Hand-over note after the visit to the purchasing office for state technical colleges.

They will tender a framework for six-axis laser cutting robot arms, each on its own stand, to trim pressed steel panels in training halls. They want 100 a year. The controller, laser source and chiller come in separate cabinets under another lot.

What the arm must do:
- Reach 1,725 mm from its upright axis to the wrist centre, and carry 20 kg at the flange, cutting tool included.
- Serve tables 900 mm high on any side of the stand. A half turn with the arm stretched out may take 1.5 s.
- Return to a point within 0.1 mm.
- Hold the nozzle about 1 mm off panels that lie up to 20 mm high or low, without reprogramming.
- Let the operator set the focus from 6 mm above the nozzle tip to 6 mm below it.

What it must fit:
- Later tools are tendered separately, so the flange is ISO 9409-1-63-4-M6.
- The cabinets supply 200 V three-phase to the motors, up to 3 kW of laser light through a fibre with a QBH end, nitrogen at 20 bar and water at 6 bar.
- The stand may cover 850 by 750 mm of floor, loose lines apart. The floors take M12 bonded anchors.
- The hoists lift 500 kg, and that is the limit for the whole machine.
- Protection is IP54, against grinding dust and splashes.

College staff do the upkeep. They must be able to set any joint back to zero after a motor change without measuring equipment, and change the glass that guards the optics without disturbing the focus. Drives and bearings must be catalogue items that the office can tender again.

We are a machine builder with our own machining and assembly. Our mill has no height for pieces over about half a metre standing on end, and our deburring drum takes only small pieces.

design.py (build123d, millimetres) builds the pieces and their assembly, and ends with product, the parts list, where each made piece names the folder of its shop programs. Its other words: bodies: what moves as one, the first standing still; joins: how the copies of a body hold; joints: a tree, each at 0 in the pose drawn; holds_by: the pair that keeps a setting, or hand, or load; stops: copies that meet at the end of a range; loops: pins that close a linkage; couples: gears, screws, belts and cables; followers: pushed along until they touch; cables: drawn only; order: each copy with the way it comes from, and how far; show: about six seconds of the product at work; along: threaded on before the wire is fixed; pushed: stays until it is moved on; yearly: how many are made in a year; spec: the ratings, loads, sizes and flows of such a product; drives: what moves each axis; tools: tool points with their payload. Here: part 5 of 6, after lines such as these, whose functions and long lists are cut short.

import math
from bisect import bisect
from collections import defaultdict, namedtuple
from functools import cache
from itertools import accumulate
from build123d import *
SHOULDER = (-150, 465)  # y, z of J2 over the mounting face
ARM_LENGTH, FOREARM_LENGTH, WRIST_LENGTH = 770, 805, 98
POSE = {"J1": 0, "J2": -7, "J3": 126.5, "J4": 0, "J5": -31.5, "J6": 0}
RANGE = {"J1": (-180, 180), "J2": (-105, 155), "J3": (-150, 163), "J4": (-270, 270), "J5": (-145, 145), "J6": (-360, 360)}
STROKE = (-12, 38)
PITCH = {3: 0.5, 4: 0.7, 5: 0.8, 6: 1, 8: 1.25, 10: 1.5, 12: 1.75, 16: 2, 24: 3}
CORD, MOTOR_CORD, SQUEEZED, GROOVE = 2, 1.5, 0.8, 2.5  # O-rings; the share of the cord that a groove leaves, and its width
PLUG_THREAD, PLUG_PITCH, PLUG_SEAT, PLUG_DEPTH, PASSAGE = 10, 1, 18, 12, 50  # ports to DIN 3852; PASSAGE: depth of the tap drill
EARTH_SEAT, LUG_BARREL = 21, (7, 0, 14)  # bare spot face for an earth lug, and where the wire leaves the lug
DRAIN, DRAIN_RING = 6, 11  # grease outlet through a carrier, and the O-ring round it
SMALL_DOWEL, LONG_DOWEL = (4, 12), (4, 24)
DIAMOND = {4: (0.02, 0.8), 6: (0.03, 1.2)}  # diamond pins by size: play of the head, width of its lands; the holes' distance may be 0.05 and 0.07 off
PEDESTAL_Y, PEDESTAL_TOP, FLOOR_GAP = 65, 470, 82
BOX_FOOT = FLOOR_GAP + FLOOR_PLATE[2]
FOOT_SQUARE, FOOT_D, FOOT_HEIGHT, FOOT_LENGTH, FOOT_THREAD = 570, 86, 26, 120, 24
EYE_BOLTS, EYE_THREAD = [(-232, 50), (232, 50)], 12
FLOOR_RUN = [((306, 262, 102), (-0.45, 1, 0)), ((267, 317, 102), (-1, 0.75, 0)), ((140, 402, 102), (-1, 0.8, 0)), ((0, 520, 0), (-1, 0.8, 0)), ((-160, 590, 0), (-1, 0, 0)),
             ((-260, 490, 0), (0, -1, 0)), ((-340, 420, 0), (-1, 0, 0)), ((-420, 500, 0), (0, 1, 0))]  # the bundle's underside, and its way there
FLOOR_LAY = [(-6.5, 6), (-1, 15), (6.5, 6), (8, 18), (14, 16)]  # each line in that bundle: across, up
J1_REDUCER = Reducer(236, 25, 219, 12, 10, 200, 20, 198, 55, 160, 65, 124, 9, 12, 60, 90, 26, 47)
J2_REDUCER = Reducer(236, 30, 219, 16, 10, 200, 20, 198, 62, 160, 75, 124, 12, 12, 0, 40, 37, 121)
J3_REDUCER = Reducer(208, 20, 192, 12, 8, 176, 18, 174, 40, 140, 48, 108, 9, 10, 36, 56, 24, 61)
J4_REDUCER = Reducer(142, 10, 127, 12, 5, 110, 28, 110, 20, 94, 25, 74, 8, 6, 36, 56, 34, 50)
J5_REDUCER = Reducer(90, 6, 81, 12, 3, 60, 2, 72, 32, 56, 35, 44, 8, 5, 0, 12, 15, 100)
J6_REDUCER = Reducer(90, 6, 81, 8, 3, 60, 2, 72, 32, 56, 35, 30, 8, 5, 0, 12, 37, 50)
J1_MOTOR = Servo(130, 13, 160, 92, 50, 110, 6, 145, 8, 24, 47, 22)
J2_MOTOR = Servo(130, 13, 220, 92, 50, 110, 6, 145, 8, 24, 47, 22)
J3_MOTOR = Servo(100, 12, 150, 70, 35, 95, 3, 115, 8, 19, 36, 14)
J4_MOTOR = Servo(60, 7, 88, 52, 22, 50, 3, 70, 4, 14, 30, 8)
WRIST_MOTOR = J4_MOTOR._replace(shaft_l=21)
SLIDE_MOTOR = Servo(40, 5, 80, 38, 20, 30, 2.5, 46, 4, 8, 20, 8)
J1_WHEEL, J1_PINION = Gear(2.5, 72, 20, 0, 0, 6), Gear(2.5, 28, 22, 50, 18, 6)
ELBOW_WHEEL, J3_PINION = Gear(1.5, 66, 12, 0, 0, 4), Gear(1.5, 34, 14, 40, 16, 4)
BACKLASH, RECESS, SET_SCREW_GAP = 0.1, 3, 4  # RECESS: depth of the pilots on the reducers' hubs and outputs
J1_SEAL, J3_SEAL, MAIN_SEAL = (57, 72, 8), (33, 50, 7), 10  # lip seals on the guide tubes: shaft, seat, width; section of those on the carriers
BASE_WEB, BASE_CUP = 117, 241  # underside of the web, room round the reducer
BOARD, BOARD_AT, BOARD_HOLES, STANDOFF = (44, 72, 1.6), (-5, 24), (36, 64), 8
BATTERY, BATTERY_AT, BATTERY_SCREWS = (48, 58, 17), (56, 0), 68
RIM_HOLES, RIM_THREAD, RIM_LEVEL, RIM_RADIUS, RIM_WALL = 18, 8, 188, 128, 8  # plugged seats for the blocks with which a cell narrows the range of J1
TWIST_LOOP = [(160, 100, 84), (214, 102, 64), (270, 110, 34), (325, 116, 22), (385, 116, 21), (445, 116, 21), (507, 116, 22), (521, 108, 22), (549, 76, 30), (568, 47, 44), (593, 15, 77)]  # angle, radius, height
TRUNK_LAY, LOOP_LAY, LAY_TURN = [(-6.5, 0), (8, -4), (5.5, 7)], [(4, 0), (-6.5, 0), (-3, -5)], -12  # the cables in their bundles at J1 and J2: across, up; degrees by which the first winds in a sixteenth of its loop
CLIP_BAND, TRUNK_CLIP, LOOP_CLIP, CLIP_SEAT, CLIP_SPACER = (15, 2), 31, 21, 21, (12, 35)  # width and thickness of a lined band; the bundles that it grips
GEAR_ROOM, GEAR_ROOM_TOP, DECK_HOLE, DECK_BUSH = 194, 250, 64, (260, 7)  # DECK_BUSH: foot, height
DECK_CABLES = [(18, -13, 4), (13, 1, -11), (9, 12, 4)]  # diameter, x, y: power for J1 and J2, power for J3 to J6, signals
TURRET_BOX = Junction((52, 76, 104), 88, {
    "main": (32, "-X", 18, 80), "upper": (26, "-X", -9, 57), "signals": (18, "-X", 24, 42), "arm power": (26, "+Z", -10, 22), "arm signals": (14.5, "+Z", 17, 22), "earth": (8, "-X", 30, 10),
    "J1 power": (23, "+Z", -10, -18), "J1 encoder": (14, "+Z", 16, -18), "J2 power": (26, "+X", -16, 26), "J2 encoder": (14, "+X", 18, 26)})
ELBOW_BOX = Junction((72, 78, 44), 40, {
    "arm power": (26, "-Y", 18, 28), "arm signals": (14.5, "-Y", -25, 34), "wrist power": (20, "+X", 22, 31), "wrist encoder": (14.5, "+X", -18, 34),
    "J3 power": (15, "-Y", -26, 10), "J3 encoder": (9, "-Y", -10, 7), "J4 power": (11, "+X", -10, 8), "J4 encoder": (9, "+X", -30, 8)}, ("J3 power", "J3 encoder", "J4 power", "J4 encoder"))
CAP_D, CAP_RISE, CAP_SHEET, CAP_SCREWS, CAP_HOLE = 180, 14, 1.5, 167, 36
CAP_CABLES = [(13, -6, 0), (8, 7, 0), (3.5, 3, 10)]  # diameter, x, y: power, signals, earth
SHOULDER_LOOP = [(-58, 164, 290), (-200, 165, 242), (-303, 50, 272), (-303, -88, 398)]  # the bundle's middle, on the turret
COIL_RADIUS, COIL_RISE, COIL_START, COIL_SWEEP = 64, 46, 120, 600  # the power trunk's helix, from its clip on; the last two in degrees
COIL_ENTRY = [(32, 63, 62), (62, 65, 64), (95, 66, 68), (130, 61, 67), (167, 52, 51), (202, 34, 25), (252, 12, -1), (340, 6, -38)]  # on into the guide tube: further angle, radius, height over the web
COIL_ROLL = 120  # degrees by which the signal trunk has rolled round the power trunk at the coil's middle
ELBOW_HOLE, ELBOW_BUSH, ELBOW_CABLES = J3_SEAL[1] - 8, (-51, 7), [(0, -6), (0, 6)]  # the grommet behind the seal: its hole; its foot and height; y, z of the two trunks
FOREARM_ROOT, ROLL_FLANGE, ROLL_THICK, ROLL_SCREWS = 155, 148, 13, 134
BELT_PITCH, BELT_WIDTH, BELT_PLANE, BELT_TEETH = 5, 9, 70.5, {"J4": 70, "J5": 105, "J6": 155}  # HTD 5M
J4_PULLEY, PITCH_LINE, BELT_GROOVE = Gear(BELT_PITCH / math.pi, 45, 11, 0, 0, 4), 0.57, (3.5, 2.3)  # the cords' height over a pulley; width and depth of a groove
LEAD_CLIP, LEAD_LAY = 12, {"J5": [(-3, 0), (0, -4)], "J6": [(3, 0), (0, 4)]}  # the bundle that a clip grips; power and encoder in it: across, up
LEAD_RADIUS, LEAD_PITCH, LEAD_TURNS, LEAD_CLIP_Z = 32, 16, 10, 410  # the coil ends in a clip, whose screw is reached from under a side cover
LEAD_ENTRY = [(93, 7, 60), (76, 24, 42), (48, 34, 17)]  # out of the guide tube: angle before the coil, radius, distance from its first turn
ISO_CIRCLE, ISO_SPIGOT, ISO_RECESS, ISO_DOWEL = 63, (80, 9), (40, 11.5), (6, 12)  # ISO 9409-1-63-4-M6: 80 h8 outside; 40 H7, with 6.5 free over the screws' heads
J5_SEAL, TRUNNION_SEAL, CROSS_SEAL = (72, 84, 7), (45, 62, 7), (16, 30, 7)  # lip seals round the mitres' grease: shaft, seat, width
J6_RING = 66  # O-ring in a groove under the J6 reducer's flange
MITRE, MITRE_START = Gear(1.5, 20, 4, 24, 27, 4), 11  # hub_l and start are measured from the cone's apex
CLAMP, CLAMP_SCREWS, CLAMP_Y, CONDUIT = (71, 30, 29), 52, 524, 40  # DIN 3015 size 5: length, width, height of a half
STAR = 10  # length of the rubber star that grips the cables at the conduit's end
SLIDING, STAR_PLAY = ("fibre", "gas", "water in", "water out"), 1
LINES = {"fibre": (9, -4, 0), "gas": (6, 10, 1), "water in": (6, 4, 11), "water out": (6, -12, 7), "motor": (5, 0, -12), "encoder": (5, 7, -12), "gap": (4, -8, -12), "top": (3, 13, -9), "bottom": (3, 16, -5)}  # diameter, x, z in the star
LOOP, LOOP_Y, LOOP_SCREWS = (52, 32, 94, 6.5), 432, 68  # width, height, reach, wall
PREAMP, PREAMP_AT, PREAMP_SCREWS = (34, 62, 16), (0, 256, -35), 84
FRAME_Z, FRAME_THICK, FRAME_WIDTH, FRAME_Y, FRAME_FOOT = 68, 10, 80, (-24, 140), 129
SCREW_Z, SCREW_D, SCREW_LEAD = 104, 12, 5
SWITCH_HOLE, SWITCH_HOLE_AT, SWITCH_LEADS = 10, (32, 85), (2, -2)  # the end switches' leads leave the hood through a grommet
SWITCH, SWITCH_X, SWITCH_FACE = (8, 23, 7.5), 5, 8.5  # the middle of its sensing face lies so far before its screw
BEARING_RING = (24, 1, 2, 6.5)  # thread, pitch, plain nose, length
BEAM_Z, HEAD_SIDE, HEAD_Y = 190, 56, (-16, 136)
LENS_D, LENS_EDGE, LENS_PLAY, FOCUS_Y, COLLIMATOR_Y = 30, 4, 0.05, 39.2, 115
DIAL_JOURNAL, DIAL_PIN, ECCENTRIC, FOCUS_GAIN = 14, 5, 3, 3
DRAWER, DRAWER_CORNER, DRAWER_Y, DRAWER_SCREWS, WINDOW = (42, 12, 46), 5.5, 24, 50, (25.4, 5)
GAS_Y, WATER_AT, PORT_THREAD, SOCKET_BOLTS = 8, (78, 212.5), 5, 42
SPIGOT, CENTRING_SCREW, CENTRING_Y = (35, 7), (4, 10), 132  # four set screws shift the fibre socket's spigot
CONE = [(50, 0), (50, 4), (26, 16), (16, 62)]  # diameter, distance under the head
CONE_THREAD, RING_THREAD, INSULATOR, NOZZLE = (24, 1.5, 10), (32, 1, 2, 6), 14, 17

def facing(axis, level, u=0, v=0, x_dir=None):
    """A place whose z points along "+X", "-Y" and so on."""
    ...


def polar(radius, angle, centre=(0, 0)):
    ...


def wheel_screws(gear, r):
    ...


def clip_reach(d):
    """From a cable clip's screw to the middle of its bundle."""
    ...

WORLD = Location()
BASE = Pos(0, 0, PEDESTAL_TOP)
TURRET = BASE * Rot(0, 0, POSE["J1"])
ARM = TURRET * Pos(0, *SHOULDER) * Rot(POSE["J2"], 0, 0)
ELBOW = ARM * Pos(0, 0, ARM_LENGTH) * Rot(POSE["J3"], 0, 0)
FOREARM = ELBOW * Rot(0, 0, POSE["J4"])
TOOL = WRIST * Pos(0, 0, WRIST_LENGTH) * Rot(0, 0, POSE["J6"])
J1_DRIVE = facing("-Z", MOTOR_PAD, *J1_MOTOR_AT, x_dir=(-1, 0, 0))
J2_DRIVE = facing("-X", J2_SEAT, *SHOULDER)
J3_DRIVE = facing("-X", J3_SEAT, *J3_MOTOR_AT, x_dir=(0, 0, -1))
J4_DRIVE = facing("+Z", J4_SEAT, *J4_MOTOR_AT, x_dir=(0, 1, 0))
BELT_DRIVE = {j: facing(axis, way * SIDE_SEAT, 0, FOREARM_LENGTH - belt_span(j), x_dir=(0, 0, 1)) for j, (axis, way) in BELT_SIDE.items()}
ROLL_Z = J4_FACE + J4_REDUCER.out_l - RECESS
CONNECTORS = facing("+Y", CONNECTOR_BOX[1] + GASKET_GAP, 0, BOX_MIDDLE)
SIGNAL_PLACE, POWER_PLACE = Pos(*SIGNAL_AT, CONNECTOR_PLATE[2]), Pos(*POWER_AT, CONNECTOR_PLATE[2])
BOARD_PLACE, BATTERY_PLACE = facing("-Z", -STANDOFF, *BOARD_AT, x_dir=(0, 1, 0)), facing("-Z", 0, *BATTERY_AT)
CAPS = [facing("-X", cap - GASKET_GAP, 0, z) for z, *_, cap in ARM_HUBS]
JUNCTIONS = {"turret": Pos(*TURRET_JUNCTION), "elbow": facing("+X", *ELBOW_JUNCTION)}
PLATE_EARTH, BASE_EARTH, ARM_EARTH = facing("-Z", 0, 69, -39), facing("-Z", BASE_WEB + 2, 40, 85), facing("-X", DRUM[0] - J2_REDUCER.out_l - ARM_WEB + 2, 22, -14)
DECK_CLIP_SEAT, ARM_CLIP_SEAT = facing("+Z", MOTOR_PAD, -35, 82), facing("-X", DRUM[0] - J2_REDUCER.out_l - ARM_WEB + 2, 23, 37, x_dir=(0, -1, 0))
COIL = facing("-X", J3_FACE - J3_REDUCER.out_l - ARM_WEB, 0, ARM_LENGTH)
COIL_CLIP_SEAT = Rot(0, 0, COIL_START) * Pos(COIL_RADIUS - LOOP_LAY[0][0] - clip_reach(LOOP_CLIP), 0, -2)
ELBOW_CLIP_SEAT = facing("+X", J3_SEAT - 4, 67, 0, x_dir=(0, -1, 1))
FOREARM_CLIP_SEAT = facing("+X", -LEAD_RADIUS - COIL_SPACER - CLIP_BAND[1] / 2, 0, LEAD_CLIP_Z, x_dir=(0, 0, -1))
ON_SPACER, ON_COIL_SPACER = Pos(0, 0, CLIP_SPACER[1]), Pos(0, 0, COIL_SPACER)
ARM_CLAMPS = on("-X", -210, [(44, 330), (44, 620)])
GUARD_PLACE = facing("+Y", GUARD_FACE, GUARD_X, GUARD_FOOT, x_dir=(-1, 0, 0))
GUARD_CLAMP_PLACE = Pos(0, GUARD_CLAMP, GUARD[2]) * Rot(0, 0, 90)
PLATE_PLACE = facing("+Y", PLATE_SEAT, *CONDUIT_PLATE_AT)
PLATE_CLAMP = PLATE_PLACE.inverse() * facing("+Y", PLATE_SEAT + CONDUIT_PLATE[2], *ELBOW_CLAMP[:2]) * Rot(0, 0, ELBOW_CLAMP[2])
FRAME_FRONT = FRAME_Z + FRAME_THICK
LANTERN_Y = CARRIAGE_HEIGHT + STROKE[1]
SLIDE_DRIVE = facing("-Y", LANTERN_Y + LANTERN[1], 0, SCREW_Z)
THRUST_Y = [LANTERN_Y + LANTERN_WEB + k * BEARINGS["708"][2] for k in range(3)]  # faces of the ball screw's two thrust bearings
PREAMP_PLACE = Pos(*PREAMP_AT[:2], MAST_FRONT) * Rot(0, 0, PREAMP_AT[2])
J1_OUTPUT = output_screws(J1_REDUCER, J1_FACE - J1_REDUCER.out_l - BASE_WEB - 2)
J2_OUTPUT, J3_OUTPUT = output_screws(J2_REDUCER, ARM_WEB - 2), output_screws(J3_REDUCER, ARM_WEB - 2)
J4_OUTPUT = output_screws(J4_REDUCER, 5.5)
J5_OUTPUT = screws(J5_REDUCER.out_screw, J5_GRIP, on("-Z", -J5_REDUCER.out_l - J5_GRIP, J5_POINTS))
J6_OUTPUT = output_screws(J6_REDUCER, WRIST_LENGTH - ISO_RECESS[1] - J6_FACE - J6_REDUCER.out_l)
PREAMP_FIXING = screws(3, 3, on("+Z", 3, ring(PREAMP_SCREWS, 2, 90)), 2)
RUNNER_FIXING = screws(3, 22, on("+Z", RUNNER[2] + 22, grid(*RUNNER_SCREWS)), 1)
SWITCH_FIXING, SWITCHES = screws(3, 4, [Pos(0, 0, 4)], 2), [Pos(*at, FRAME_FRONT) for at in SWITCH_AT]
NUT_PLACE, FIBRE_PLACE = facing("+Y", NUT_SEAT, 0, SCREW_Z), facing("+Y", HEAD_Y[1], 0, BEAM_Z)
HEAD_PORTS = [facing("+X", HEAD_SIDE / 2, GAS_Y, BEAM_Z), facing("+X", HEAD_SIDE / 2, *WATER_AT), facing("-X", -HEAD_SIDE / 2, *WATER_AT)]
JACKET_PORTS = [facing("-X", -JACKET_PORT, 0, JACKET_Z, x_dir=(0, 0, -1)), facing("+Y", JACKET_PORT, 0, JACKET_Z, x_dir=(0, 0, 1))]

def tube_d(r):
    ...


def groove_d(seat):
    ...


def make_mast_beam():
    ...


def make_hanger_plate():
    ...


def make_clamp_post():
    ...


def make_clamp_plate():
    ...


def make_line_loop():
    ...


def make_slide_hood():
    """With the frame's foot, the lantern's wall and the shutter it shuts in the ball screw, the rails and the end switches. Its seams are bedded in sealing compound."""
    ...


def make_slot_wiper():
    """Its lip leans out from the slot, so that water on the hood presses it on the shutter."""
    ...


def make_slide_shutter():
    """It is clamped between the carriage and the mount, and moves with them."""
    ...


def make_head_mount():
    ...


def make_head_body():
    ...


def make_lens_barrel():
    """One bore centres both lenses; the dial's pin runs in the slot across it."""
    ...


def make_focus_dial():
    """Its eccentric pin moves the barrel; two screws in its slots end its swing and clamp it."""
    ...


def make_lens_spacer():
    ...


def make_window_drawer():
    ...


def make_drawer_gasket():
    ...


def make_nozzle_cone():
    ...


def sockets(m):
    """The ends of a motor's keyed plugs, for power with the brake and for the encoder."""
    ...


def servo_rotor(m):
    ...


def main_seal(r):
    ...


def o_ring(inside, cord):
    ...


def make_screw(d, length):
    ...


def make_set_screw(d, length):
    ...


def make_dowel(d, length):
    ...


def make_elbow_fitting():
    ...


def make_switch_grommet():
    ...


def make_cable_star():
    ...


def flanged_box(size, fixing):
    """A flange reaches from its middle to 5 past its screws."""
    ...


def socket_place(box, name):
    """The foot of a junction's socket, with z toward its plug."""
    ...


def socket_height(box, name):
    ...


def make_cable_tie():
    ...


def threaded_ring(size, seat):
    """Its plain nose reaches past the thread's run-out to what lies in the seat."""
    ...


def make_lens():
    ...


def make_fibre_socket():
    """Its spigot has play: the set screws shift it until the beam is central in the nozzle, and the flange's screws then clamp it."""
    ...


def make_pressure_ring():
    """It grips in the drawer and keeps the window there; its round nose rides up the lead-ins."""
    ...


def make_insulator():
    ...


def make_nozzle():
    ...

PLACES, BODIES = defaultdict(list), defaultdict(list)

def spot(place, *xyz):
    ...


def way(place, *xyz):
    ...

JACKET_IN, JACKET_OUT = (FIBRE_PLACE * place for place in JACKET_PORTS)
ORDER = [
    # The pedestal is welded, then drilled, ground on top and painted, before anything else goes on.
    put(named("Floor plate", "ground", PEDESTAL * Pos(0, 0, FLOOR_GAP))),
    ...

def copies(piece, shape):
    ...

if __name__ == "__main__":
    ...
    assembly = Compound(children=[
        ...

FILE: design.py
        *copies("Slide motor rotor", servo_rotor(SLIDE_MOTOR)),  # Slide motor rotor
        *copies("Slide hood", make_slide_hood()),  # Slide hood
        *copies("Switch grommet", make_switch_grommet()),  # Switch grommet
        *copies("Slot wiper", make_slot_wiper()),  # Slot wiper
        *copies("Slide shutter", make_slide_shutter()),  # Slide shutter
        *copies("Head mount", make_head_mount()),  # Head mount
        *copies("Head body", make_head_body()),  # Head body
        *copies("Lens barrel", make_lens_barrel()),  # Lens barrel
        *copies("Dial O-ring", o_ring(DIAL_JOURNAL, MOTOR_CORD)),  # Dial O-ring
        *copies("Focus dial", make_focus_dial()),  # Focus dial
        *copies("Focusing lens", make_lens()),  # Focusing lens
        *copies("Lens spacer", make_lens_spacer()),  # Lens spacer
        *copies("Collimating lens", make_lens()),  # Collimating lens
        *copies("Lens ring", threaded_ring(RING_THREAD, LENS_D)),  # Lens ring
        *copies("Fibre socket", make_fibre_socket()),  # Fibre socket
        *copies("Set screw M4x10", make_set_screw(*CENTRING_SCREW)),  # Set screw M4x10
        *copies("Drawer gasket", make_drawer_gasket()),  # Drawer gasket
        *copies("Window drawer", make_window_drawer()),  # Window drawer
        *copies("Protective window", make_dowel(*WINDOW)),  # Protective window
        *copies("Pressure ring", make_pressure_ring()),  # Pressure ring
        *copies("Cone O-ring", o_ring(CONE_THREAD[0], CORD)),  # Cone O-ring
        *copies("Nozzle cone", make_nozzle_cone()),  # Nozzle cone
        *copies("Insulator", make_insulator()),  # Insulator
        *copies("Nozzle", make_nozzle()),  # Nozzle
        *copies("Elbow fitting", make_elbow_fitting()),  # Elbow fitting
        *copies("Height preamplifier", flanged_box(PREAMP, PREAMP_FIXING)),  # Height preamplifier
        *copies("Cable tie", make_cable_tie()),  # Cable tie
        *copies("Mast beam", make_mast_beam()),  # Mast beam
        *copies("Hanger plate", make_hanger_plate()),  # Hanger plate
        *copies("Line loop", make_line_loop()),  # Line loop
        *copies("Clamp post", make_clamp_post()),  # Clamp post
        *copies("Cable star", make_cable_star()),  # Cable star
        *copies("Clamp plate", make_clamp_plate()),  # Clamp plate
        *copies("Screw M3x6", make_screw(3, 6)),  # Screw M3x6
        *copies("Screw M3x10", make_screw(3, 10)),  # Screw M3x10
        *copies("Screw M3x12", make_screw(3, 12)),  # Screw M3x12
        *copies("Screw M3x25", make_screw(3, 25)),  # Screw M3x25
        *copies("Screw M3x35", make_screw(3, 35)),  # Screw M3x35
        *copies("Screw M4x6", make_screw(4, 6)),  # Screw M4x6
        *copies("Screw M4x8", make_screw(4, 8)),  # Screw M4x8
        *copies("Screw M4x10", make_screw(4, 10)),  # Screw M4x10
        *copies("Screw M4x12", make_screw(4, 12)),  # Screw M4x12
        *copies("Screw M4x16", make_screw(4, 16)),  # Screw M4x16
        *copies("Screw M4x20", make_screw(4, 20)),  # Screw M4x20
        *copies("Screw M4x50", make_screw(4, 50)),  # Screw M4x50
        *copies("Screw M5x10", make_screw(5, 10)),  # Screw M5x10
        *copies("Screw M5x16", make_screw(5, 16)),  # Screw M5x16
        *copies("Screw M5x20", make_screw(5, 20)),  # Screw M5x20
        *copies("Screw M6x10", make_screw(6, 10)),  # Screw M6x10
        *copies("Screw M6x16", make_screw(6, 16)),  # Screw M6x16
        *copies("Screw M6x20", make_screw(6, 20)),  # Screw M6x20
        *copies("Screw M6x25", make_screw(6, 25)),  # Screw M6x25
        *copies("Screw M6x30", make_screw(6, 30)),  # Screw M6x30
        *copies("Screw M6x45", make_screw(6, 45)),  # Screw M6x45
        *copies("Screw M6x60", make_screw(6, 60)),  # Screw M6x60
        *copies("Screw M6x100", make_screw(6, 100)),  # Screw M6x100
        *copies("Screw M8x25", make_screw(8, 25)),  # Screw M8x25
        *copies("Screw M8x35", make_screw(8, 35)),  # Screw M8x35
        *copies("Screw M10x30", make_screw(10, 30)),  # Screw M10x30
        *copies("Screw M10x40", make_screw(10, 40)),  # Screw M10x40
        *copies("Screw M10x45", make_screw(10, 45)),  # Screw M10x45
        *copies("Screw M12x30", make_screw(12, 30)),  # Screw M12x30
        *copies("Screw M12x35", make_screw(12, 35)),  # Screw M12x35
        *copies("Screw M16x45", make_screw(16, 45)),  # Screw M16x45
    ])


# ---- The product

WHITE, BLUE, BLACK = "#dcdedb paint", "#1768ac paint", "#25262a anodised"
STEEL, IRON, CAST, ALUMINIUM, ALLOY = "mild steel S235", "ductile iron", "aluminium A356", "aluminium 6061-T6", "alloy steel 42CrMo4"


def made(material, finish, *names, **more):
    return {name: {"folder": name.lower().replace(" ", "_"), "material": material, "finish": finish, **more} for name in names}


def bought(name, material, finish, grams, *threads, **more):
    return {"bought": name, "material": material, "finish": finish, "grams": grams, **({"threads": list(threads)} if threads else {}), **more}


def thread(d, start, end, place=WORLD, male=False, pitch=None):
    return {"male": male, "d": d, "pitch": pitch or PITCH[d], "from": spot(place, 0, 0, start), "to": spot(place, 0, 0, end)}


def threads(s, depth=None):
    return [thread(s.d, 0, -(depth or s.depth), mouth) for mouth in s.mouths]


def reducer_pieces(joint, name, r, fixing, gear, grams):
    hub = threads(wheel_screws(gear, r).at(Pos(0, 0, r.hub_l - RECESS))) if gear else []
    return {f"{joint} reducer case": bought(name, "alloy steel", "blackened steel", grams[0]), f"{joint} reducer carrier": bought(name, "bearing steel", "bright steel", grams[1], *threads(fixing)),
            f"{joint} reducer input": bought(name, "alloy steel", "bright steel", grams[2], *hub)}


def servo_pieces(joint, rating, grams):
    name = f"AC servo motor 200 V {rating}, 3000 rpm and 5000 at most, with shaft seal, 24 V spring brake and 17-bit absolute encoder"
    return {f"{joint} motor": bought(name, "steel", "black paint", 0.75 * grams), f"{joint} motor rotor": bought(name, "steel", "bright steel", 0.25 * grams)}


def hinge(name, parent, child, place):
    limits = {"range": [end - POSE[name] for end in RANGE[name]]} if name in RANGE else {}
    return {"name": name, "type": "hinge", "on": parent, "moves": child, "at": spot(place), "axis": way(place), **limits}


def spinning(name, parent, place):
    return hinge(name, parent, name, place)


def couple(follows, drive, ratio, *between, **more):
    return {"follows": follows, "drive": drive, **({"ratio": ratio} if ratio else {}), "between": list(between), **more}


LINKS = {"ground": BASE, "turret": TURRET, "arm": ARM, "elbow": ELBOW, "forearm": FOREARM, "tool": TOOL, "carriage": TOOL}


def cable(d, finish, *route):
    """Each point of the route is a link, a place on it and the way that the cable runs there."""
    return {"d": d, "finish": finish, "through": [[link, spot(LINKS[link], *at), way(LINKS[link], *Vector(along).normalized())] for link, at, along in route]}


X, Y, Z, BACK_X, BACK_Y = (1, 0, 0), (0, 1, 0), (0, 0, 1), (-1, 0, 0), (0, -1, 0)
LEADS = ("power", "encoder")


def plug(link, name, sense=1, shift=0):
    """The end of a plug on a link's junction; sense is -1 for a cable that arrives there."""
    box = TURRET_BOX if link == "turret" else ELBOW_BOX
    place = JUNCTIONS[link] * socket_place(box, name)
    return link, spot(place, shift, 0, socket_height(box, name)), way(place, 0, 0, sense)


def laid(link, middle, ends, across, lay, steps, turn=0):
    """A cable's points in a bundle, whose middle runs through the points given and which winds by turn degrees a step."""
    path = Edge.make_spline([Vector(p) for p in middle], [Vector(end) for end in ends], scale=False)
    (u, v), across, points = lay, Vector(across), []
    for t in range(steps + 1):
        along = path % (t / steps)
        across = (across - along * across.dot(along)).normalized()
        points.append((link, tuple(path @ (t / steps) + across * u + across.cross(along) * v), tuple(along)))
        across = across.rotate(Axis((0, 0, 0), along), turn)
    return points

def twist_loop(k):
    """A trunk's points along the bundle, from the clip to the foot of the guide tube."""
    middle, start, (u, v) = [(*polar(r, a), z) for a, r, z in TWIST_LOOP] + [(0, 0, BASE_WEB + 18)], TWIST_LOOP[0][0], TRUNK_LAY[k]
    return laid("ground", middle, (polar(1, start + 90), Z), polar(1, start), (-u, v), 16, LAY_TURN)


def base_trunk(k, socket, shift, name):
    """From a socket of the base round the twist loop, and up through J1 to the turret's junction."""
    _, x, y = DECK_CABLES[k]
    return [("ground", spot(CONNECTORS * socket, 0, shift, -15), BACK_Y), *twist_loop(k), ("turret", (x, y, sum(DECK_BUSH)), Z), plug("turret", name, -1)]


def in_clip(link, seat, k, along):
    return link, spot(seat * ON_SPACER, clip_reach(LOOP_CLIP) + LOOP_LAY[k][0], 0, CLIP_BAND[1] / 2 + LOOP_LAY[k][1]), along


def clip_ends(place, d):
    """Where a bundle's middle enters a clip and leaves it."""
    return [spot(place, clip_reach(d), side * CLIP_BAND[0] / 2, CLIP_BAND[1] / 2) for side in (-1, 1)]


def earth_end(link, place):
    return link, spot(place, *LUG_BARREL), way(place, 0, 0, -1)


def shoulder_loop(k):
    """Round the back of the shoulder, and in at the cap on the J2 axis; the bundle is laid up through one turn, so that its cables are of one length."""
    _, x, y = CAP_CABLES[k]
    grommet, steps = CAPS[0] * Pos(0, 0, CAP_RISE + 2), 12
    middle = [*clip_ends(DECK_CLIP_SEAT * ON_SPACER, LOOP_CLIP), *SHOULDER_LOOP, (grommet.position.X, *SHOULDER)]
    return [*laid("turret", middle, (Y, X), X, LOOP_LAY[k], steps, 360 / steps)[:-1], ("arm", spot(grommet, x, y, 0), X)]


def elbow_coil(k):
    """A trunk's points from the clip in the upper hatch into the guide tube; the signal trunk lies against the power trunk."""
    foot = (COIL_CLIP_SEAT * ON_COIL_SPACER).position.Z + CLIP_BAND[1] / 2
    rows = [(a, COIL_RADIUS, foot + COIL_RISE * a / COIL_SWEEP) for a in range(0, COIL_SWEEP + 1, 30)] + [(COIL_SWEEP + a, r, z) for a, r, z in COIL_ENTRY]
    ends = [Vector(*polar(COIL_RADIUS * math.radians(COIL_SWEEP), COIL_START + 90), COIL_RISE).normalized(), -Vector(Z)]
    stations = [n / 36 for n in range(37)]
    path = Edge.make_spline([Vector(*polar(r, COIL_START + a), z) for a, r, z in rows], ends, scale=False)

    def beside(t):
        at, along = path @ t, path % t
        outward = along.cross(Vector(Z)) + Vector(at.X, at.Y).normalized() * 0.3
        across = (outward - along * outward.dot(along)).normalized().rotate(Axis((0, 0, 0), along), -COIL_ROLL * math.sin(math.pi * t) ** 2)
        return at + across * (LOOP_LAY[k][0] - LOOP_LAY[0][0])

    trunk = Edge.make_spline([beside(t) for t in stations], ends, scale=False) if k else path
    return [("arm", spot(COIL, *(trunk @ t)), way(COIL, *(trunk % t))) for t in stations]


def arm_trunk(k, name, *via):
    """From the turret's junction up the arm, round the coil, through J3 and under the J4 motor to the elbow's."""
    side = CAP_CABLES[k][1]
    return [plug("turret", name), *(("turret", *p) for p in via), *shoulder_loop(k), in_clip("arm", ARM_CLIP_SEAT, k, Z), ("arm", (1.5 * side - 160, -12, 400), Z),
            ("arm", (-170, side + 16, ARM_LENGTH - 125), Z), *elbow_coil(k), *(("elbow", (x, *ELBOW_CABLES[k]), X) for x in accumulate(ELBOW_BUSH)),
            ("elbow", (side + 76, 10 - 1.5 * side, -78), X), ("elbow", (100, 10 - 1.5 * side, -78), X), plug("elbow", name, -1)]


def lead_coil(lay):
    """A wrist lead's points from beside the J4 motor through the elbow's clip, J4 and the coil to the forearm's clip."""
    end = FOREARM_CLIP_SEAT.position.Z - clip_reach(LEAD_CLIP)
    start = end - LEAD_TURNS * LEAD_PITCH
    rows = [(-a, r, start - z) for a, r, z in LEAD_ENTRY] + [(a, LEAD_RADIUS, start + LEAD_PITCH * a / 360) for a in range(0, 360 * LEAD_TURNS + 1, 45)]
    inward = [(45, 78, 39), (2, 71, 34), *clip_ends(ELBOW_CLIP_SEAT * ON_SPACER, LEAD_CLIP), (-6, 24, 5), (0, 0, 50)]
    coil = [(0, 0, ROLL_Z + ROLL_THICK - 5), *((*polar(r, 180 - a), z) for a, r, z in rows)]
    return laid("elbow", inward, (BACK_X, Z), Z, lay, 8) + laid("forearm", coil, (Z, Y), BACK_X, lay, 8 * LEAD_TURNS + 4)


def wrist_lead(joint, k):
    """From the elbow's junction through J4 to a motor in the forearm; those of J6 have a slack turn, so that they can be plugged in."""
    end, y = spot(BELT_DRIVE[joint] * Rot(0, 0, 180), *sockets(WRIST_MOTOR)[k]), -4 if joint == "J5" else 4
    if joint == "J5":
        last = [("forearm", (6 * k - 14, 36 + 6 * k, 414 - 6 * k), (1, 0.5, 1.2)), ("forearm", (12 + 16 * k, 40, 520), Z), ("forearm", end, (0.4, 0, 1))]
    else:
        last = [("forearm", (0, 34 - 6 * k, 392), X), ("forearm", (34 - 6 * k, 0, 398), BACK_Y), ("forearm", (4 - 8 * k, 4 * k - 32, 408 - 8 * k), (-1, 0, 0.3)), ("forearm", end, (0, 0.4, 1))]
    return [plug("elbow", f"wrist {LEADS[k]}", shift=y), ("elbow", (122, 78 - 1.5 * k * y, 37 - 22 * k + y), BACK_X), *lead_coil(LEAD_LAY[joint][k]), *last]


def motor_lead(link, joint, place, m, k, *via):
    return [plug(link, f"{joint} {LEADS[k]}"), *((link, *p) for p in via), (link, spot(place, *sockets(m)[k]), way(place, -1, 0, 0))]


def tool_line(name, finish, *route):
    """A line that leaves the star at the conduit's end."""
    d, x, z = LINES[name]
    link, inside = ("carriage", -STROKE[0]) if name in SLIDING else ("tool", 0)
    return cable(d, finish, (link, (x, CLAMP_Y - CLAMP[1] / 2 + STAR + inside, BEAM_Z + z), BACK_Y), *route)


def hose(name, finish, fitting, via, along=BACK_Y):
    _, x, z = LINES[name]
    return tool_line(name, finish, ("carriage", (x, LOOP_Y, BEAM_Z + z), BACK_Y), ("carriage", via, along), ("carriage", spot(fitting, 18, 0, 11), BACK_Y))


def floor_line(k):
    """The tool's lines leave the conduit at the turret, hang down beside the pedestal, and run on behind it toward the cabinets."""
    across, up = FLOOR_LAY[k]
    slack = [("ground", tuple(Vector(at) + Vector(along).cross(Vector(Z)).normalized() * across + (0, 0, up - PEDESTAL_TOP)), along) for at, along in FLOOR_RUN]
    return [("turret", (146, 128 + 9 * k, 250 + 4 * k), (1, -0.3, -0.9)), ("ground", (248, 70 + 22 * k, 135 - 6 * k), (0.45, -0.08, -1)), ("ground", (322, 75 + 20 * k, -60), (0.25, 0, -1)),
            ("ground", (330 + 10 * k, 80 + 12 * k, -290), (0.02 * k, 0, -1)), ("ground", (320 + 11 * k, 160 + 8 * k, BOX_FOOT + 3 + up / 2 - PEDESTAL_TOP), (-0.25, 1, 0)), *slack]


# The controller, the laser and the chiller stand in cabinets of their own, which are left out.
# Rail 200 V three-phase, from the cabinet's servo amplifiers 1 to 6, by the rectangular power socket and the two power trunks:
#   J1 11 A (peak 34) on 2.5 mm2 and J3 8 A (25) on 1.5 mm2, one 40 A contact a phase; J2 22 A (66) on 6 mm2, two such contacts
#   a phase; J4, J5 and J6 2.4 A (8) each on 0.5 mm2 and 10 A contacts.
# Earth, 6 mm2, from the power socket: a wire each to the connector plate, the base and the lower arm; the turret, the elbow, the
#   forearm and the slide have it from their motors' earth cores, through bare seats.
# Rail 24 V, 4 A, from the cabinet's safety board, in the same cables: the six spring brakes, each on an output of its own.
# Rail 5 V, 1 A, from the amplifiers, by the round socket, which no power plug fits, and the signal trunks: the six encoders, each to its amplifier's input.
# Rail 3.6 V, 0.3 mA, from the backup battery through the backup board: the encoders' turn counters.
# The trunks and the wrist's leads are torsion-rated robot cable, 180 degrees a metre; a metre of each trunk twists between the base's clip and
#   the deck's grommet, three quarters of a metre of each arm trunk between the deck's clip and the cap's grommet, a metre between the coil's
#   clip and the elbow's grommet, and over two metres of each wrist lead between the elbow's clip and the forearm's.
# The conduit carries the fibre, the gas, two water tubes, the slide's motor (200 V, 1 A, peak 3), brake and encoder to the
#   height controller's amplifier, and the two end switches (24 V) and the gap preamplifier to that controller's inputs.
# The stop buttons on the cabinet and the pendant cut all seven amplifiers and the brakes' rail on two channels.
CABLES = [
    cable(CONDUIT, "black plastic",
          ("ground", (330, 190, -352), Z), ("ground", (304, 190, -60), (-0.15, 0, 1)), ("ground", (222, 196, 175), (-0.55, 0, 1)),
          ("turret", spot(GUARD_PLACE * GUARD_CLAMP_PLACE, 0, 0, CLAMP[2]), BACK_X),
          ("turret", (-190, 215, 250), (-1, 0, -0.25)), ("turret", (-350, 90, 305), (0, -1, 0.8)), ("arm", (-275, 90, 90), (0.3, -0.5, 1)),  # a hanging loop pays out as J2 swings forward
          *(("arm", spot(place, 0, 0, CLAMP[2]), Z) for place in ARM_CLAMPS), ("arm", (-278, 42, 780), (0.1, -0.4, 1)), ("elbow", (-140, 203, -104), (1, -0.15, -0.1)),
          ("elbow", spot(PLATE_PLACE * PLATE_CLAMP, 0, 0, CLAMP[2]), way(PLATE_PLACE * PLATE_CLAMP, 0, -1, 0)), ("forearm", (52, 136, 250), (0.03, -0.08, 1)), ("forearm", (28, 118, 500), (0, 0.02, 1)),
          ("forearm", (130, 200, 680), (1, 0.8, 0.6)), ("tool", (298, 410, -4), (0.05, 1, 0.15)), ("tool", (220, 614, 52), (-1, 0.8, 0.6)), ("tool", (70, 634, 152), (-1, -0.5, 0.65)),
          ("tool", (0, CLAMP_Y + 12, BEAM_Z), (-0.1, -1, 0.06)), ("tool", (0, CLAMP_Y - CLAMP[1] / 2 + STAR, BEAM_Z), BACK_Y)),
    *(cable(d, finish, *floor_line(k)) for k, (d, finish) in enumerate(((12, "black rubber"), (7, "#8a5148 plastic"), (12, "black rubber"), (7, "#8a5148 plastic"), (7, "#4b6a4d plastic")))),
    cable(DECK_CABLES[0][0], "black rubber", *base_trunk(0, POWER_PLACE, -14, "main")),
    cable(DECK_CABLES[1][0], "black rubber", *base_trunk(1, POWER_PLACE, 14, "upper")),
    cable(DECK_CABLES[2][0], "grey plastic", *base_trunk(2, SIGNAL_PLACE, 0, "signals")),
    cable(CAP_CABLES[0][0], "black rubber", *arm_trunk(0, "arm power", ((34, 16, 426), (-1, 0.2, 0)), ((-18, 24, 372), (-0.2, 0, -1)))),
    cable(CAP_CABLES[1][0], "grey plastic", *arm_trunk(1, "arm signals", ((72, 16, 412), (-1, 0.3, 0)), ((-30, 35, 356), (-0.2, 0, -1)))),
    *(cable(CAP_CABLES[2][0], "green and yellow plastic", *route) for route in (
        [("ground", spot(CONNECTORS * POWER_PLACE, 8, -34, -15), BACK_Y), ("ground", spot(CONNECTORS, 10, -38, -42), X), earth_end("ground", CONNECTORS * PLATE_EARTH)],
        [("ground", spot(CONNECTORS * POWER_PLACE, 0, -34, -15), BACK_Y), ("ground", (10, 125, 76), (1, -1, -0.3)), earth_end("ground", BASE_EARTH)],
        [plug("turret", "earth"), ("turret", (0, 26, 282), (-1, 0.6, 0.4)), *shoulder_loop(2), earth_end("arm", ARM_EARTH)])),
    cable(12, "black rubber", *motor_lead("turret", "J1", J1_DRIVE, J1_MOTOR, 0, ((20, 1, 433), (-1, 0.6, 0.2)), ((-40, 40, 430), (-1, 1, -0.4)))),
    cable(6, "black rubber", *motor_lead("turret", "J1", J1_DRIVE, J1_MOTOR, 1, ((42, 24, 440), (-1, 1, 0.7)), ((-11, 74, 452), (-0.4, 1, 0.1)))),
    *(cable(d, "black rubber", *motor_lead("turret", "J2", J2_DRIVE, J2_MOTOR, k, ((198 + 50 * k, -17, 394), (0.2, 0.3, 1)))) for k, d in enumerate((14, 6))),
    cable(10, "black rubber", *motor_lead("elbow", "J3", J3_DRIVE, J3_MOTOR, 0, ((118, -20, -60), (-0.35, 0, -1)), ((96, -46, -94), (-0.5, -1, 0)))),
    cable(4, "grey plastic", *motor_lead("elbow", "J3", J3_DRIVE, J3_MOTOR, 1, ((130, -14, -55), (0.4, -1, -0.7)), ((130, -56, -72), (-0.2, -1, 0.2)))),
    cable(6, "black rubber", *motor_lead("elbow", "J4", J4_DRIVE, J4_MOTOR, 0, ((100, 87, -6), (-1, 0, -0.4)))),
    cable(4, "grey plastic", *motor_lead("elbow", "J4", J4_DRIVE, J4_MOTOR, 1, ((98, 78, -30), (-1, 0, -0.5)))),
    *(cable(d, finish, *wrist_lead(joint, k)) for k, (d, finish) in enumerate(((6, "black rubber"), (4, "grey plastic"))) for joint in LEAD_LAY),
    *(cable(1.6, finish, ("ground", spot(CONNECTORS * BATTERY_PLACE, 0, 4 * x, BATTERY[2]), BACK_Y), ("ground", spot(CONNECTORS * BOARD_PLACE, x, 24, 8), Y))
      for x, finish in ((-1.25, "red plastic"), (1.25, "black plastic"))),
    cable(4, "grey plastic", ("ground", spot(CONNECTORS * BOARD_PLACE, 0, -22, 8), BACK_Y), ("ground", spot(CONNECTORS * SIGNAL_PLACE, -8, 8, -15), Y)),
    tool_line("fibre", "#b9837c plastic", ("carriage", (LINES["fibre"][1], LOOP_Y, BEAM_Z), BACK_Y), ("carriage", spot(FIBRE_PLACE, 0, 0, 96), BACK_Y)),
    hose("gas", "#3f7046 plastic", HEAD_PORTS[0], (39, 150, 192)),
    hose("water in", "#a8443c plastic", HEAD_PORTS[1], (36, 170, 222), (0.1, -1, 0)),
    cable(6, "#a8443c plastic", ("carriage", spot(HEAD_PORTS[2], 18, 0, 11), Y), ("carriage", spot(JACKET_IN, 18, 0, 11), Y)),  # from the head's body on to the fibre socket
    hose("water out", "#a8443c plastic", JACKET_OUT, (-46, 325, 160), (0.05, -1, -0.25)),
    *(tool_line(name, "black rubber", ("tool", (6 * k + 6, LOOP_Y - 18, BEAM_Z - 14), (0.2, -1, -0.3)), ("tool", (32, 366 + 8 * k, 85), (0.1, -0.2, -1)),
            ("tool", (52 + 6 * k, 290, 62), (0.1, -1, 0.3)), ("tool", spot(SLIDE_DRIVE, *sockets(SLIDE_MOTOR)[k]), BACK_X)) for k, name in enumerate(("motor", "encoder"))),
    tool_line("gap", "black rubber", ("tool", (-6, LOOP_Y - 20, BEAM_Z - 18), (0.2, -1, -0.4)), ("tool", (34, 345, 48), (0.2, -1, -0.5)),
          ("tool", spot(PREAMP_PLACE, 0, PREAMP[1] / 2, 11), way(PREAMP_PLACE, 0, -1, 0))),
    cable(2.5, "black rubber", ("tool", spot(PREAMP_PLACE, 0, -PREAMP[1] / 2, 11), way(PREAMP_PLACE, 0, -1, 0.4)), ("tool", (20, 175, 62), (1, -0.6, 0.2)), ("tool", (50, 110, 110), (0, -1, 0.6)),
          ("carriage", (42, 10, 148), (-0.4, -1, 0.2)), ("carriage", (6, -30, 164), (-0.4, -1, 0.6)), ("carriage", (0, -70, 175), (0, -1, 0.1)),
          ("carriage", (0, HEAD_Y[0] - CONE[-1][1] - INSULATOR / 2, BEAM_Z - 7.4), (0, -0.3, 1))),  # gap signal, to the nozzle's contact
    *(tool_line(name, "black rubber", ("tool", (14, LOOP_Y - 24, BEAM_Z - 30 + 4 * k), (0.1, -1, -0.5)), ("tool", (48 - 4 * k, 320, 40), BACK_Y),
                *(("tool", (SWITCH_HOLE_AT[0] + SWITCH_LEADS[k], y, SWITCH_HOLE_AT[1]), BACK_Y) for y in (FRAME_Y[1], LANTERN_Y + 4)),
                ("tool", (17 - 2 * k, 87 + 5 * k, FRAME_FRONT + 4), (-1, -0.5, 0)), ("tool", spot(SWITCHES[k], 0, SWITCH[1] / 2, 4), BACK_Y))
      for k, name in enumerate(("top", "bottom"))),  # end switches
]

ALONG_X = facing("+X", 0)

product = {
    "name": "Six-axis laser cutting robot, 20 kg, 1725 mm, on a pedestal",
    "yearly": 100,
    "pieces": {
        **made(STEEL, BLUE, "Floor plate", "Front wall", "Side wall", "Rib"),
        **made(STEEL, "#66645e paint", "Top plate"),
        **made(IRON, WHITE, "Base", "Turret", "Lower arm"),
        **made(CAST, WHITE, "Elbow housing", "Elbow cover", "Forearm", "Side cover", "Wrist housing"),
        **made(STEEL, WHITE, "Connector plate"),
        **made(STEEL, "zinc steel", "Harness guard", "Clamp plate"),
        **made(STEEL, "#44484c paint", "Conduit plate"),
        **made("aluminium 5052-H32", WHITE, "Arm cap", "Coil cap"),
        **made(ALUMINIUM, WHITE, "Wrist nose"),
        **made("case-hardening steel 16MnCr5", "blackened steel", "J1 wheel", "Elbow wheel", "J1 pinion", "J3 pinion"),
        **made(ALLOY, "bright steel", "Cross shaft"),
        **made(ALLOY, "blackened steel", "Stop pin", "Clamp ring"),
        **made(ALLOY, "zinc steel", "Stop shuttle"),
        **made("steel C45", "blackened steel", "Roll flange", "Trunnion", "J1 guide tube", "Elbow guide tube", "J4 guide tube"),
        **made("steel C45", "nickel", "Tool flange"),
        **made("rubber NBR", "black rubber", "Side gasket", "Elbow gasket", "Cap gasket", "Connector gasket", "Drawer gasket"),
        **made(ALUMINIUM, "aluminium", "Motor plate", "Motor bridge"),
        **made(ALUMINIUM, "#c9cacc anodised", "J4 pulley"),
        **made(ALUMINIUM, BLACK, "Tool adapter", "Mast", "Mast beam", "Hanger plate", "Clamp post", "Slide spacer", "Slide frame", "Carriage", "Head mount", "Lens spacer", "Window drawer", "Lens barrel", "Focus dial"),
        **made("aluminium 5052-H32", BLACK, "Slide hood", "Slide shutter"),
        **made("rubber NBR", "black rubber", "Slot wiper"),
        **made(ALUMINIUM, BLACK, "Head body", threads=[thread(CONE_THREAD[0], 0, -CONE_THREAD[2] - 3, facing("-Y", HEAD_Y[0], 0, BEAM_Z), pitch=CONE_THREAD[1])]),
        **made(ALUMINIUM, BLACK, "Motor lantern", threads=[thread(BEARING_RING[0], *BEARING_RING[2:], facing("+Y", THRUST_Y[2], 0, SCREW_Z), pitch=BEARING_RING[1])]),
        **made(ALUMINIUM, BLACK, "Nozzle cone", threads=[thread(CONE_THREAD[0], -3, -CONE_THREAD[2], male=True, pitch=CONE_THREAD[1])]),
        **made("PA12", "#d8d8d8 plastic", "Line loop"),
        **made("FR4", "green", "Backup board"),
        **reducer_pieces("J1", "cycloidal reducer, hollow, with main bearings, 47 to 1, 980 N m, bore 60", J1_REDUCER, J1_OUTPUT, J1_WHEEL, (8200, 8800, 1100)),
        **reducer_pieces("J2", "cycloidal reducer, two-stage, with main bearings and input gear, 121 to 1, 1600 N m", J2_REDUCER, J2_OUTPUT, None, (9000, 12700, 400)),
        **reducer_pieces("J3", "cycloidal reducer, hollow, with main bearings, 61 to 1, 600 N m, bore 36", J3_REDUCER, J3_OUTPUT, ELBOW_WHEEL, (4900, 6200, 450)),
        **reducer_pieces("J4", "strain wave reducer, sealed hollow unit 32 with crossed roller bearing, 50 to 1, 76 N m, bore 36", J4_REDUCER, J4_OUTPUT, J4_PULLEY, (1500, 1300, 400)),
        **reducer_pieces("J5", "strain wave reducer, sealed high-torque unit 20 with crossed roller bearing, 100 to 1, 52 N m", J5_REDUCER, J5_OUTPUT, None, (500, 440, 40)),
        **reducer_pieces("J6", "strain wave reducer, sealed high-torque unit 20 with crossed roller bearing, 50 to 1, 33 N m", J6_REDUCER, J6_OUTPUT, None, (500, 440, 58)),
        **servo_pieces("J1", "2 kW 6.4 N m, flange 130", 9500),
        **servo_pieces("J2", "4.5 kW 14.3 N m, flange 130", 15000),
        **servo_pieces("J3", "1.5 kW 4.8 N m, flange 100", 5600),
        **servo_pieces("J4", "400 W 1.27 N m, flange 60", 1700),
        **servo_pieces("Wrist", "400 W 1.27 N m, flange 60, short shaft", 1700),
        **servo_pieces("Slide", "100 W 0.32 N m, flange 40", 680),
        **{f"O-ring {r.pilot}": {"bought": f"ORING {groove_d(r.pilot):g}x{CORD}", "material": "rubber NBR"} for r in (J1_REDUCER, J3_REDUCER, J4_REDUCER)},
        **{f"Motor O-ring {m.pilot}": {"bought": f"ORING {m.pilot}x{MOTOR_CORD}", "material": "rubber NBR"} for m in (J1_MOTOR, J3_MOTOR)},
        **{f"Tube O-ring {tube_d(r)}": {"bought": f"ORING {groove_d(r.bore):g}x{CORD}", "material": "rubber NBR"} for r in (J1_REDUCER, J3_REDUCER)},
        "Cone O-ring": {"bought": f"ORING {CONE_THREAD[0]}x{CORD}", "material": "rubber FKM"},
        "Dial O-ring": {"bought": f"ORING {DIAL_JOURNAL}x{MOTOR_CORD}", "material": "rubber FKM"},
        "Drain O-ring": {"bought": f"ORING {DRAIN_RING}x{MOTOR_CORD}", "material": "rubber NBR"},
        **{f"Lip seal {shaft}": bought(f"rotary shaft seal {shaft} x {seat} x {width}, type A, nbr", "rubber", "#5a2a22 rubber", shaft / 2) for shaft, seat, width in (main_seal(J1_REDUCER), main_seal(J3_REDUCER), J1_SEAL, J3_SEAL)},
        **{f"Lip seal {shaft}": bought(f"rotary shaft seal {shaft} x {seat} x {width}, type AS with dust lip, nbr", "rubber", "black rubber", seat / 5) for shaft, seat, width in (J5_SEAL, TRUNNION_SEAL, CROSS_SEAL)},
        f"O-ring {J6_RING}": {"bought": f"ORING {J6_RING}x{CORD}", "material": "rubber NBR"},
        "Flange seal": bought("axial face seal 68 x 94 x 3 for a 70 shaft, nbr", "rubber", "black rubber", 11),
        "Motor pulley": bought("timing pulley HTD 5M, 30 teeth, 9 mm belt, bore 14, keyway", "aluminium", "aluminium", 48, thread(4, 9.3, 21, ALONG_X)),
        "Wrist pulley": bought("timing pulley HTD 5M, 24 teeth, 9 mm belt, bore 12, keyway", "aluminium", "aluminium", 30, thread(4, 7.8, 16.3, ALONG_X)),
        **{f"{j} belt": bought(f"timing belt round-tooth 5 mm, 9 wide, endless, {n * BELT_PITCH} long, {n} teeth", "rubber", "black rubber", 0.15 * n, flexible=True) for j, n in BELT_TEETH.items()},
        "Mitre gear": bought("mitre bevel gear, module 1.5, 20 teeth, carburised, bore 12, keyway", "alloy steel", "grey steel", 48, thread(4, 7.8, 12, facing("+X", 0, 0, MITRE.hub_l - 6))),
        **{f"Bearing 686 {side}": {"bought": "BEARING 686"} for side in ("inner", "outer")},
        **{f"Bearing 6001 {side}": bought("ball bearing 6001-2RS, 12 x 28 x 8, with two contact seals", "bearing steel", "bright steel", grams) for side, grams in (("inner", 7), ("outer", 15))},
        **{f"Bearing 708 {side}": bought("angular contact ball bearing 708 A, 8 x 22 x 7, sealed, matched for light preload, 1.45 kN axial", "bearing steel", "bright steel", grams) for side, grams in (("inner", 3.5), ("outer", 8.5))},
        **{f"Bearing 6809 {side}": bought("thin section ball bearing 6809, 45 x 58 x 7, sealed, clearance C3", "bearing steel", "bright steel", 20) for side in ("inner", "outer")},
        **{name: {"bought": name.replace("Screw", "ISO4762"), "finish": "blackened steel"} for name in PLACES if name.startswith("Screw")},
        **{name: {"bought": name.replace("Set screw", "ISO4026")} for name in PLACES if name.startswith("Set screw")},
        **{name: {"bought": name.replace("Dowel", "ISO2338")} for name in PLACES if name.startswith("Dowel")},
        **{f"Diamond pin {d}x{length}": bought(f"diamond locating pin {d} p6 x {length}, head {d - DIAMOND[d][0]:g}, hardened and ground", "tool steel", "ground steel", grams) for (d, length), grams in ((ISO_DOWEL, 2.1), (SMALL_DOWEL, 0.9))},
        "Key": bought("feather key 4 x 4 x 10, round ends", "steel C45", "bright steel", 1.2),
        "Circlip": bought("shaft circlip DIN 471 12 x 1, groove 11.5 x 1.1", "spring steel", "blackened spring steel", 0.5, flexible=True),
        "Bore circlip": bought("bore circlip DIN 472 58 x 2, groove 61 x 2.15", "spring steel", "blackened spring steel", 11, flexible=True),
        # The pedestal is anchored before the arm is moved: four M12 rods, bonded 110 deep in the site's floor, pass through the feet and are
        # nutted on top of them. An emergency stop at full reach lifts a foot by 3.6 kN. The rods belong to the floor and are left out
        "Levelling foot": bought("bolt-through levelling foot, hollow stem M24 x 94 for an M12 floor anchor, steel base 86, 2000 kg", "steel", "black paint", 1200, thread(FOOT_THREAD, FOOT_HEIGHT + 12, FOOT_LENGTH, male=True)),
        "Foot nut": {"bought": "ISO4035 M24", "finish": "blackened steel"},
        "Eye bolt": bought("eye bolt DIN 580 M12", "steel", "zinc steel", 180, thread(EYE_THREAD, 0, -20, male=True)),
        "Grease plug": bought("screw plug M10x1 with hexagon socket and captive nbr seal", "steel", "blackened steel", 8, thread(PLUG_THREAD, 0, -8, male=True, pitch=PLUG_PITCH)),
        "Air fitting": bought("self-closing quick coupling M10x1 with plastic sleeve, for purge air, bore 4", "brass", "dark grey plastic", 60, thread(PLUG_THREAD, 0, -PLUG_DEPTH, male=True, pitch=PLUG_PITCH)),
        "Vent plug": bought("relief vent plug M10x1 with captive nbr seal, opens at 0.1 bar", "steel", "blackened steel", 8, thread(PLUG_THREAD, 0, -8, male=True, pitch=PLUG_PITCH)),
        "Elbow fitting": bought("push-in swivel elbow M5 with captive seal, for 6 mm tube, 20 bar", "brass", "nickel", 9, thread(5, 0, -4, male=True)),
        "Grommet": bought("slit rubber grommet for three cables, for a 36 hole in 1.5 sheet", "rubber", "black rubber", 8),
        "Deck grommet": bought("slit rubber grommet for three cables, for a 64 hole", "rubber", "black rubber", 26),
        "Elbow grommet": bought("slit rubber grommet for two cables, for a 42 hole", "rubber", "black rubber", 11),

        "Switch grommet": bought("slit rubber grommet for two cables, for a 10 hole", "rubber", "black rubber", 1),
        "Cable star": bought("slit rubber grommet for a 40 conduit, grips five cables and guides four lines", "rubber", "black rubber", 13),
        "Stop buffer": bought("hollow stop buffer 30 x 50 x 30, polyurethane rubber 92 Shore A", "rubber", "black rubber", 45),
        "Rod buffer": bought("hollow stop buffer 25 x 40 x 15, polyurethane rubber 92 Shore A", "rubber", "black rubber", 14),
        "Stop rod": bought("precision shaft 25 h6 x 200, induction-hardened, ground and chromed", "hardened shaft steel", "ground steel", 770),
        "Rim plug": {"bought": f"ISO4026 M{RIM_THREAD}x{RIM_WALL}", "finish": "blackened steel"},  # set in flush, with locking compound
        **{name: bought(f"rubber-lined cable clamp DIN 3016, {d} x {CLIP_BAND[0]}, for M6", "steel", "zinc steel", d) for name, d in (("Trunk clip", TRUNK_CLIP), ("Loop clip", LOOP_CLIP), ("Lead clip", LEAD_CLIP))},
        "Clip spacer": bought("round spacer sleeve 12 x 35 for M6", "steel", "zinc steel", 22),
        "Coil spacer": bought("round spacer sleeve 12 x 15 for M6", "steel", "zinc steel", 9),
        "Cable tie": bought("cable tie 4.8 x 200, natural polyamide", "PA6", "white plastic", 1, flexible=True),
        "Harness socket": bought("circular connector MIL-DTL-5015, keyed flange socket with gasket, shell 28, 37 contacts of 13 A", "aluminium", "nickel", 95),
        "Power socket": bought("rectangular heavy-duty connector, keyed bulkhead socket size 16 B with gasket, 12 contacts of 40 A, 17 of 10 A and earth", "aluminium", "#8d9094 paint", 260),
        "Earth lug": bought("angled crimp ring terminal M4 with toothed washer, 6 mm2, for earth", "copper", "tin", 3),
        "Harness junction": bought("harness junction box 52 x 76 x 104, sealed, with nine keyed plugs, contacts up to 70 A, and an earth stud", "PA6-GF30", "dark grey plastic", 620),
        "Elbow junction": bought("harness junction box 72 x 78 x 44 with four keyed plugs and four motor leads in glands, contacts up to 30 A", "PA6-GF30", "dark grey plastic", 290),
        "Standoff": bought("male-female hexagon standoff M3 x 8 + 3, 5.5 across flats, brass", "brass", "brass", 1.6, thread(3, 0, -3, male=True), thread(3, STANDOFF, 2)),
        "Backup battery": bought("encoder backup battery, 3 AA lithium thionyl cells in a screw-on tray, 3.6 V, with lead and plug", "plastic", "orange plastic", 70),
        "Conduit clamp half": bought("pipe clamp half DIN 3015, size 5, for 40 mm, polyamide", "PA6", "black plastic", 32),
        "Rail": bought("profile rail and carriage miniature 9, long, 95 long, 2.55 kN", "bearing steel", "ground steel", 36),
        "Rail runner": bought("profile rail and carriage miniature 9, long, 95 long, 2.55 kN", "bearing steel", "ground steel", 26, *threads(RUNNER_FIXING, 4)),
        "Ball screw": bought("ball screw and nut 12 x 5, thread 111 long, 3.8 kN", "bearing steel", "bright steel", 115, thread(8, THRUST_Y[2] - 1, THRUST_Y[2] + 7, male=True, pitch=1)),
        "Ball nut": bought("ball screw and nut 12 x 5, thread 111 long, 3.8 kN", "bearing steel", "grey steel", 137),
        "Lock nut": bought("bearing lock nut M8 x 1", "steel", "blackened steel", 4, thread(8, 0, 6, pitch=1)),
        "Bearing ring": bought("threaded retaining ring M24 x 1, slotted", "steel", "blackened steel", 9, thread(BEARING_RING[0], *BEARING_RING[2:], male=True, pitch=BEARING_RING[1])),
        "End cap": bought("press-in sealing cap for a 13 bore, 2 thick", "PA6", "black plastic", 0.3),
        "Coupling": bought("disc coupling 19 x 24 with clamp hubs, bores 8", "aluminium", "aluminium", 15),
        "End switch": bought("inductive proximity switch 8 x 23, 24 V, senses aluminium at 1 mm", "plastic", "black plastic", 6),
        "Height preamplifier": bought("capacitive height sensor preamplifier", "aluminium", "aluminium", 90),
        "Focusing lens": bought("plano-convex lens 30, fused silica, f 150, 1070 nm", "glass", "clear", 8),
        "Collimating lens": bought("plano-convex lens 30, fused silica, f 75, 1070 nm", "glass", "clear", 8),
        "Lens ring": bought("lens retaining ring M32 x 1, slotted", "aluminium", BLACK, 3, thread(RING_THREAD[0], *RING_THREAD[2:], male=True, pitch=RING_THREAD[1])),
        "Protective window": bought("protective window 25.4 x 5, fused silica", "glass", "clear", 5.6),
        "Pressure ring": bought("window sealing ring 21 x 25.8 x 5.2, round-nosed, fkm", "rubber FKM", "black rubber", 1),
        "Fibre socket": bought("QBH fibre socket with bayonet lock and water jacket, 4 kW", "stainless steel", "#c9c7c4 paint", 520, *(thread(PORT_THREAD, 0, -6, place) for place in JACKET_PORTS)),
        "Insulator": bought("ceramic nozzle insulator M12 to M8, with a contact to the nozzle", "ceramic", "black ceramic", 9, thread(12, 0, -6, male=True), thread(8, INSULATOR, INSULATOR - 6)),
        "Nozzle": bought("cutting nozzle M8, bore 1.5, copper", "copper", "#3a2f2c paint", 7, thread(8, 0, -4, male=True)),
    },
    "bodies": dict(BODIES),
    "joins": [
        # MIG fillet welds
        *([f"{wall} wall-{k}", plate, "weld"] for wall in ("Front", "Side") for k in (1, 2) for plate in ("Floor plate-1", "Top plate-1")),
        *([f"Side wall-{j}", f"Front wall-{k}", "weld"] for j in (1, 2) for k in (1, 2)),
        *([f"Rib-{k + 1}", other, "weld"] for k, wall in enumerate(("Front wall-1", "Front wall-2", "Side wall-1", "Side wall-2")) for other in (wall, "Floor plate-1")),
        *([a, b, "press"] for a, b in (
            ("Dowel 10x24-1", "Top plate-1"), ("Dowel 10x24-2", "Top plate-1"), ("Dowel 4x24-1", "Tool adapter-1"), ("Dowel 4x12-1", "Slide spacer-1"),
            ("Dowel 6x12-1", "Roll flange-1"), ("Diamond pin 6x12-1", "Roll flange-1"), ("Diamond pin 6x12-2", "Wrist housing-1"), ("Diamond pin 6x12-3", "Tool flange-1"),
            ("Dowel 4x12-2", "Carriage-1"), ("Diamond pin 4x12-1", "Carriage-1"), ("Dowel 4x12-3", "Head mount-1"), ("Diamond pin 4x12-2", "Head mount-1"), ("Pressure ring-1", "Window drawer-1"), ("End cap-1", "Slide frame-1"),
            ("Switch grommet-1", "Motor lantern-1"), ("Stop rod-1", "Base-1"), ("Lip seal 72-1", "Wrist housing-1"), ("Lip seal 45-1", "Wrist housing-1"), ("Lip seal 16-1", "Trunnion-1"),
            ("Stop pin-1", "Turret-1"), ("Stop pin-2", "Turret-1"), ("Stop buffer-1", "Stop pin-1"), ("Stop buffer-2", "Stop pin-2"), ("Rod buffer-1", "Stop rod-1"), ("Rod buffer-2", "Stop rod-1"),
            ("Dowel 25x55-1", "Lower arm-1"), ("Rod buffer-3", "Dowel 25x55-1"),
            ("J1 guide tube-1", "J1 reducer carrier-1"), ("Elbow guide tube-1", "J3 reducer carrier-1"),
            ("Deck grommet-1", "Turret-1"), ("Lip seal 160-1", "J1 reducer case-1"), ("Lip seal 160-2", "J2 reducer case-1"), ("Lip seal 140-1", "J3 reducer case-1"),
            ("Grommet-1", "Arm cap-1"), ("Elbow grommet-1", "Elbow housing-1"), ("Lip seal 57-1", "Turret-1"), ("Lip seal 33-1", "Elbow housing-1"),
            ("Bearing 6809 outer-1", "Wrist housing-1"), ("Bearing 6001 inner-1", "Cross shaft-1"), ("Bearing 6001 inner-2", "Cross shaft-1"), ("Bearing 686 inner-1", "Ball screw-1"))),
        *([f"Slot wiper-{k}", "Slide hood-1", "glue"] for k in (1, 2)),
        ["Cable tie-1", "Mast-1", "tie"],
        *(["Cable star-1", f"Conduit clamp half-{k}", "clamp"] for k in (9, 10)),
        ["Coupling-1", "Ball screw-1", "clamp"],
        ["Coupling-1", "Slide motor rotor-1", "clamp"],
    ],
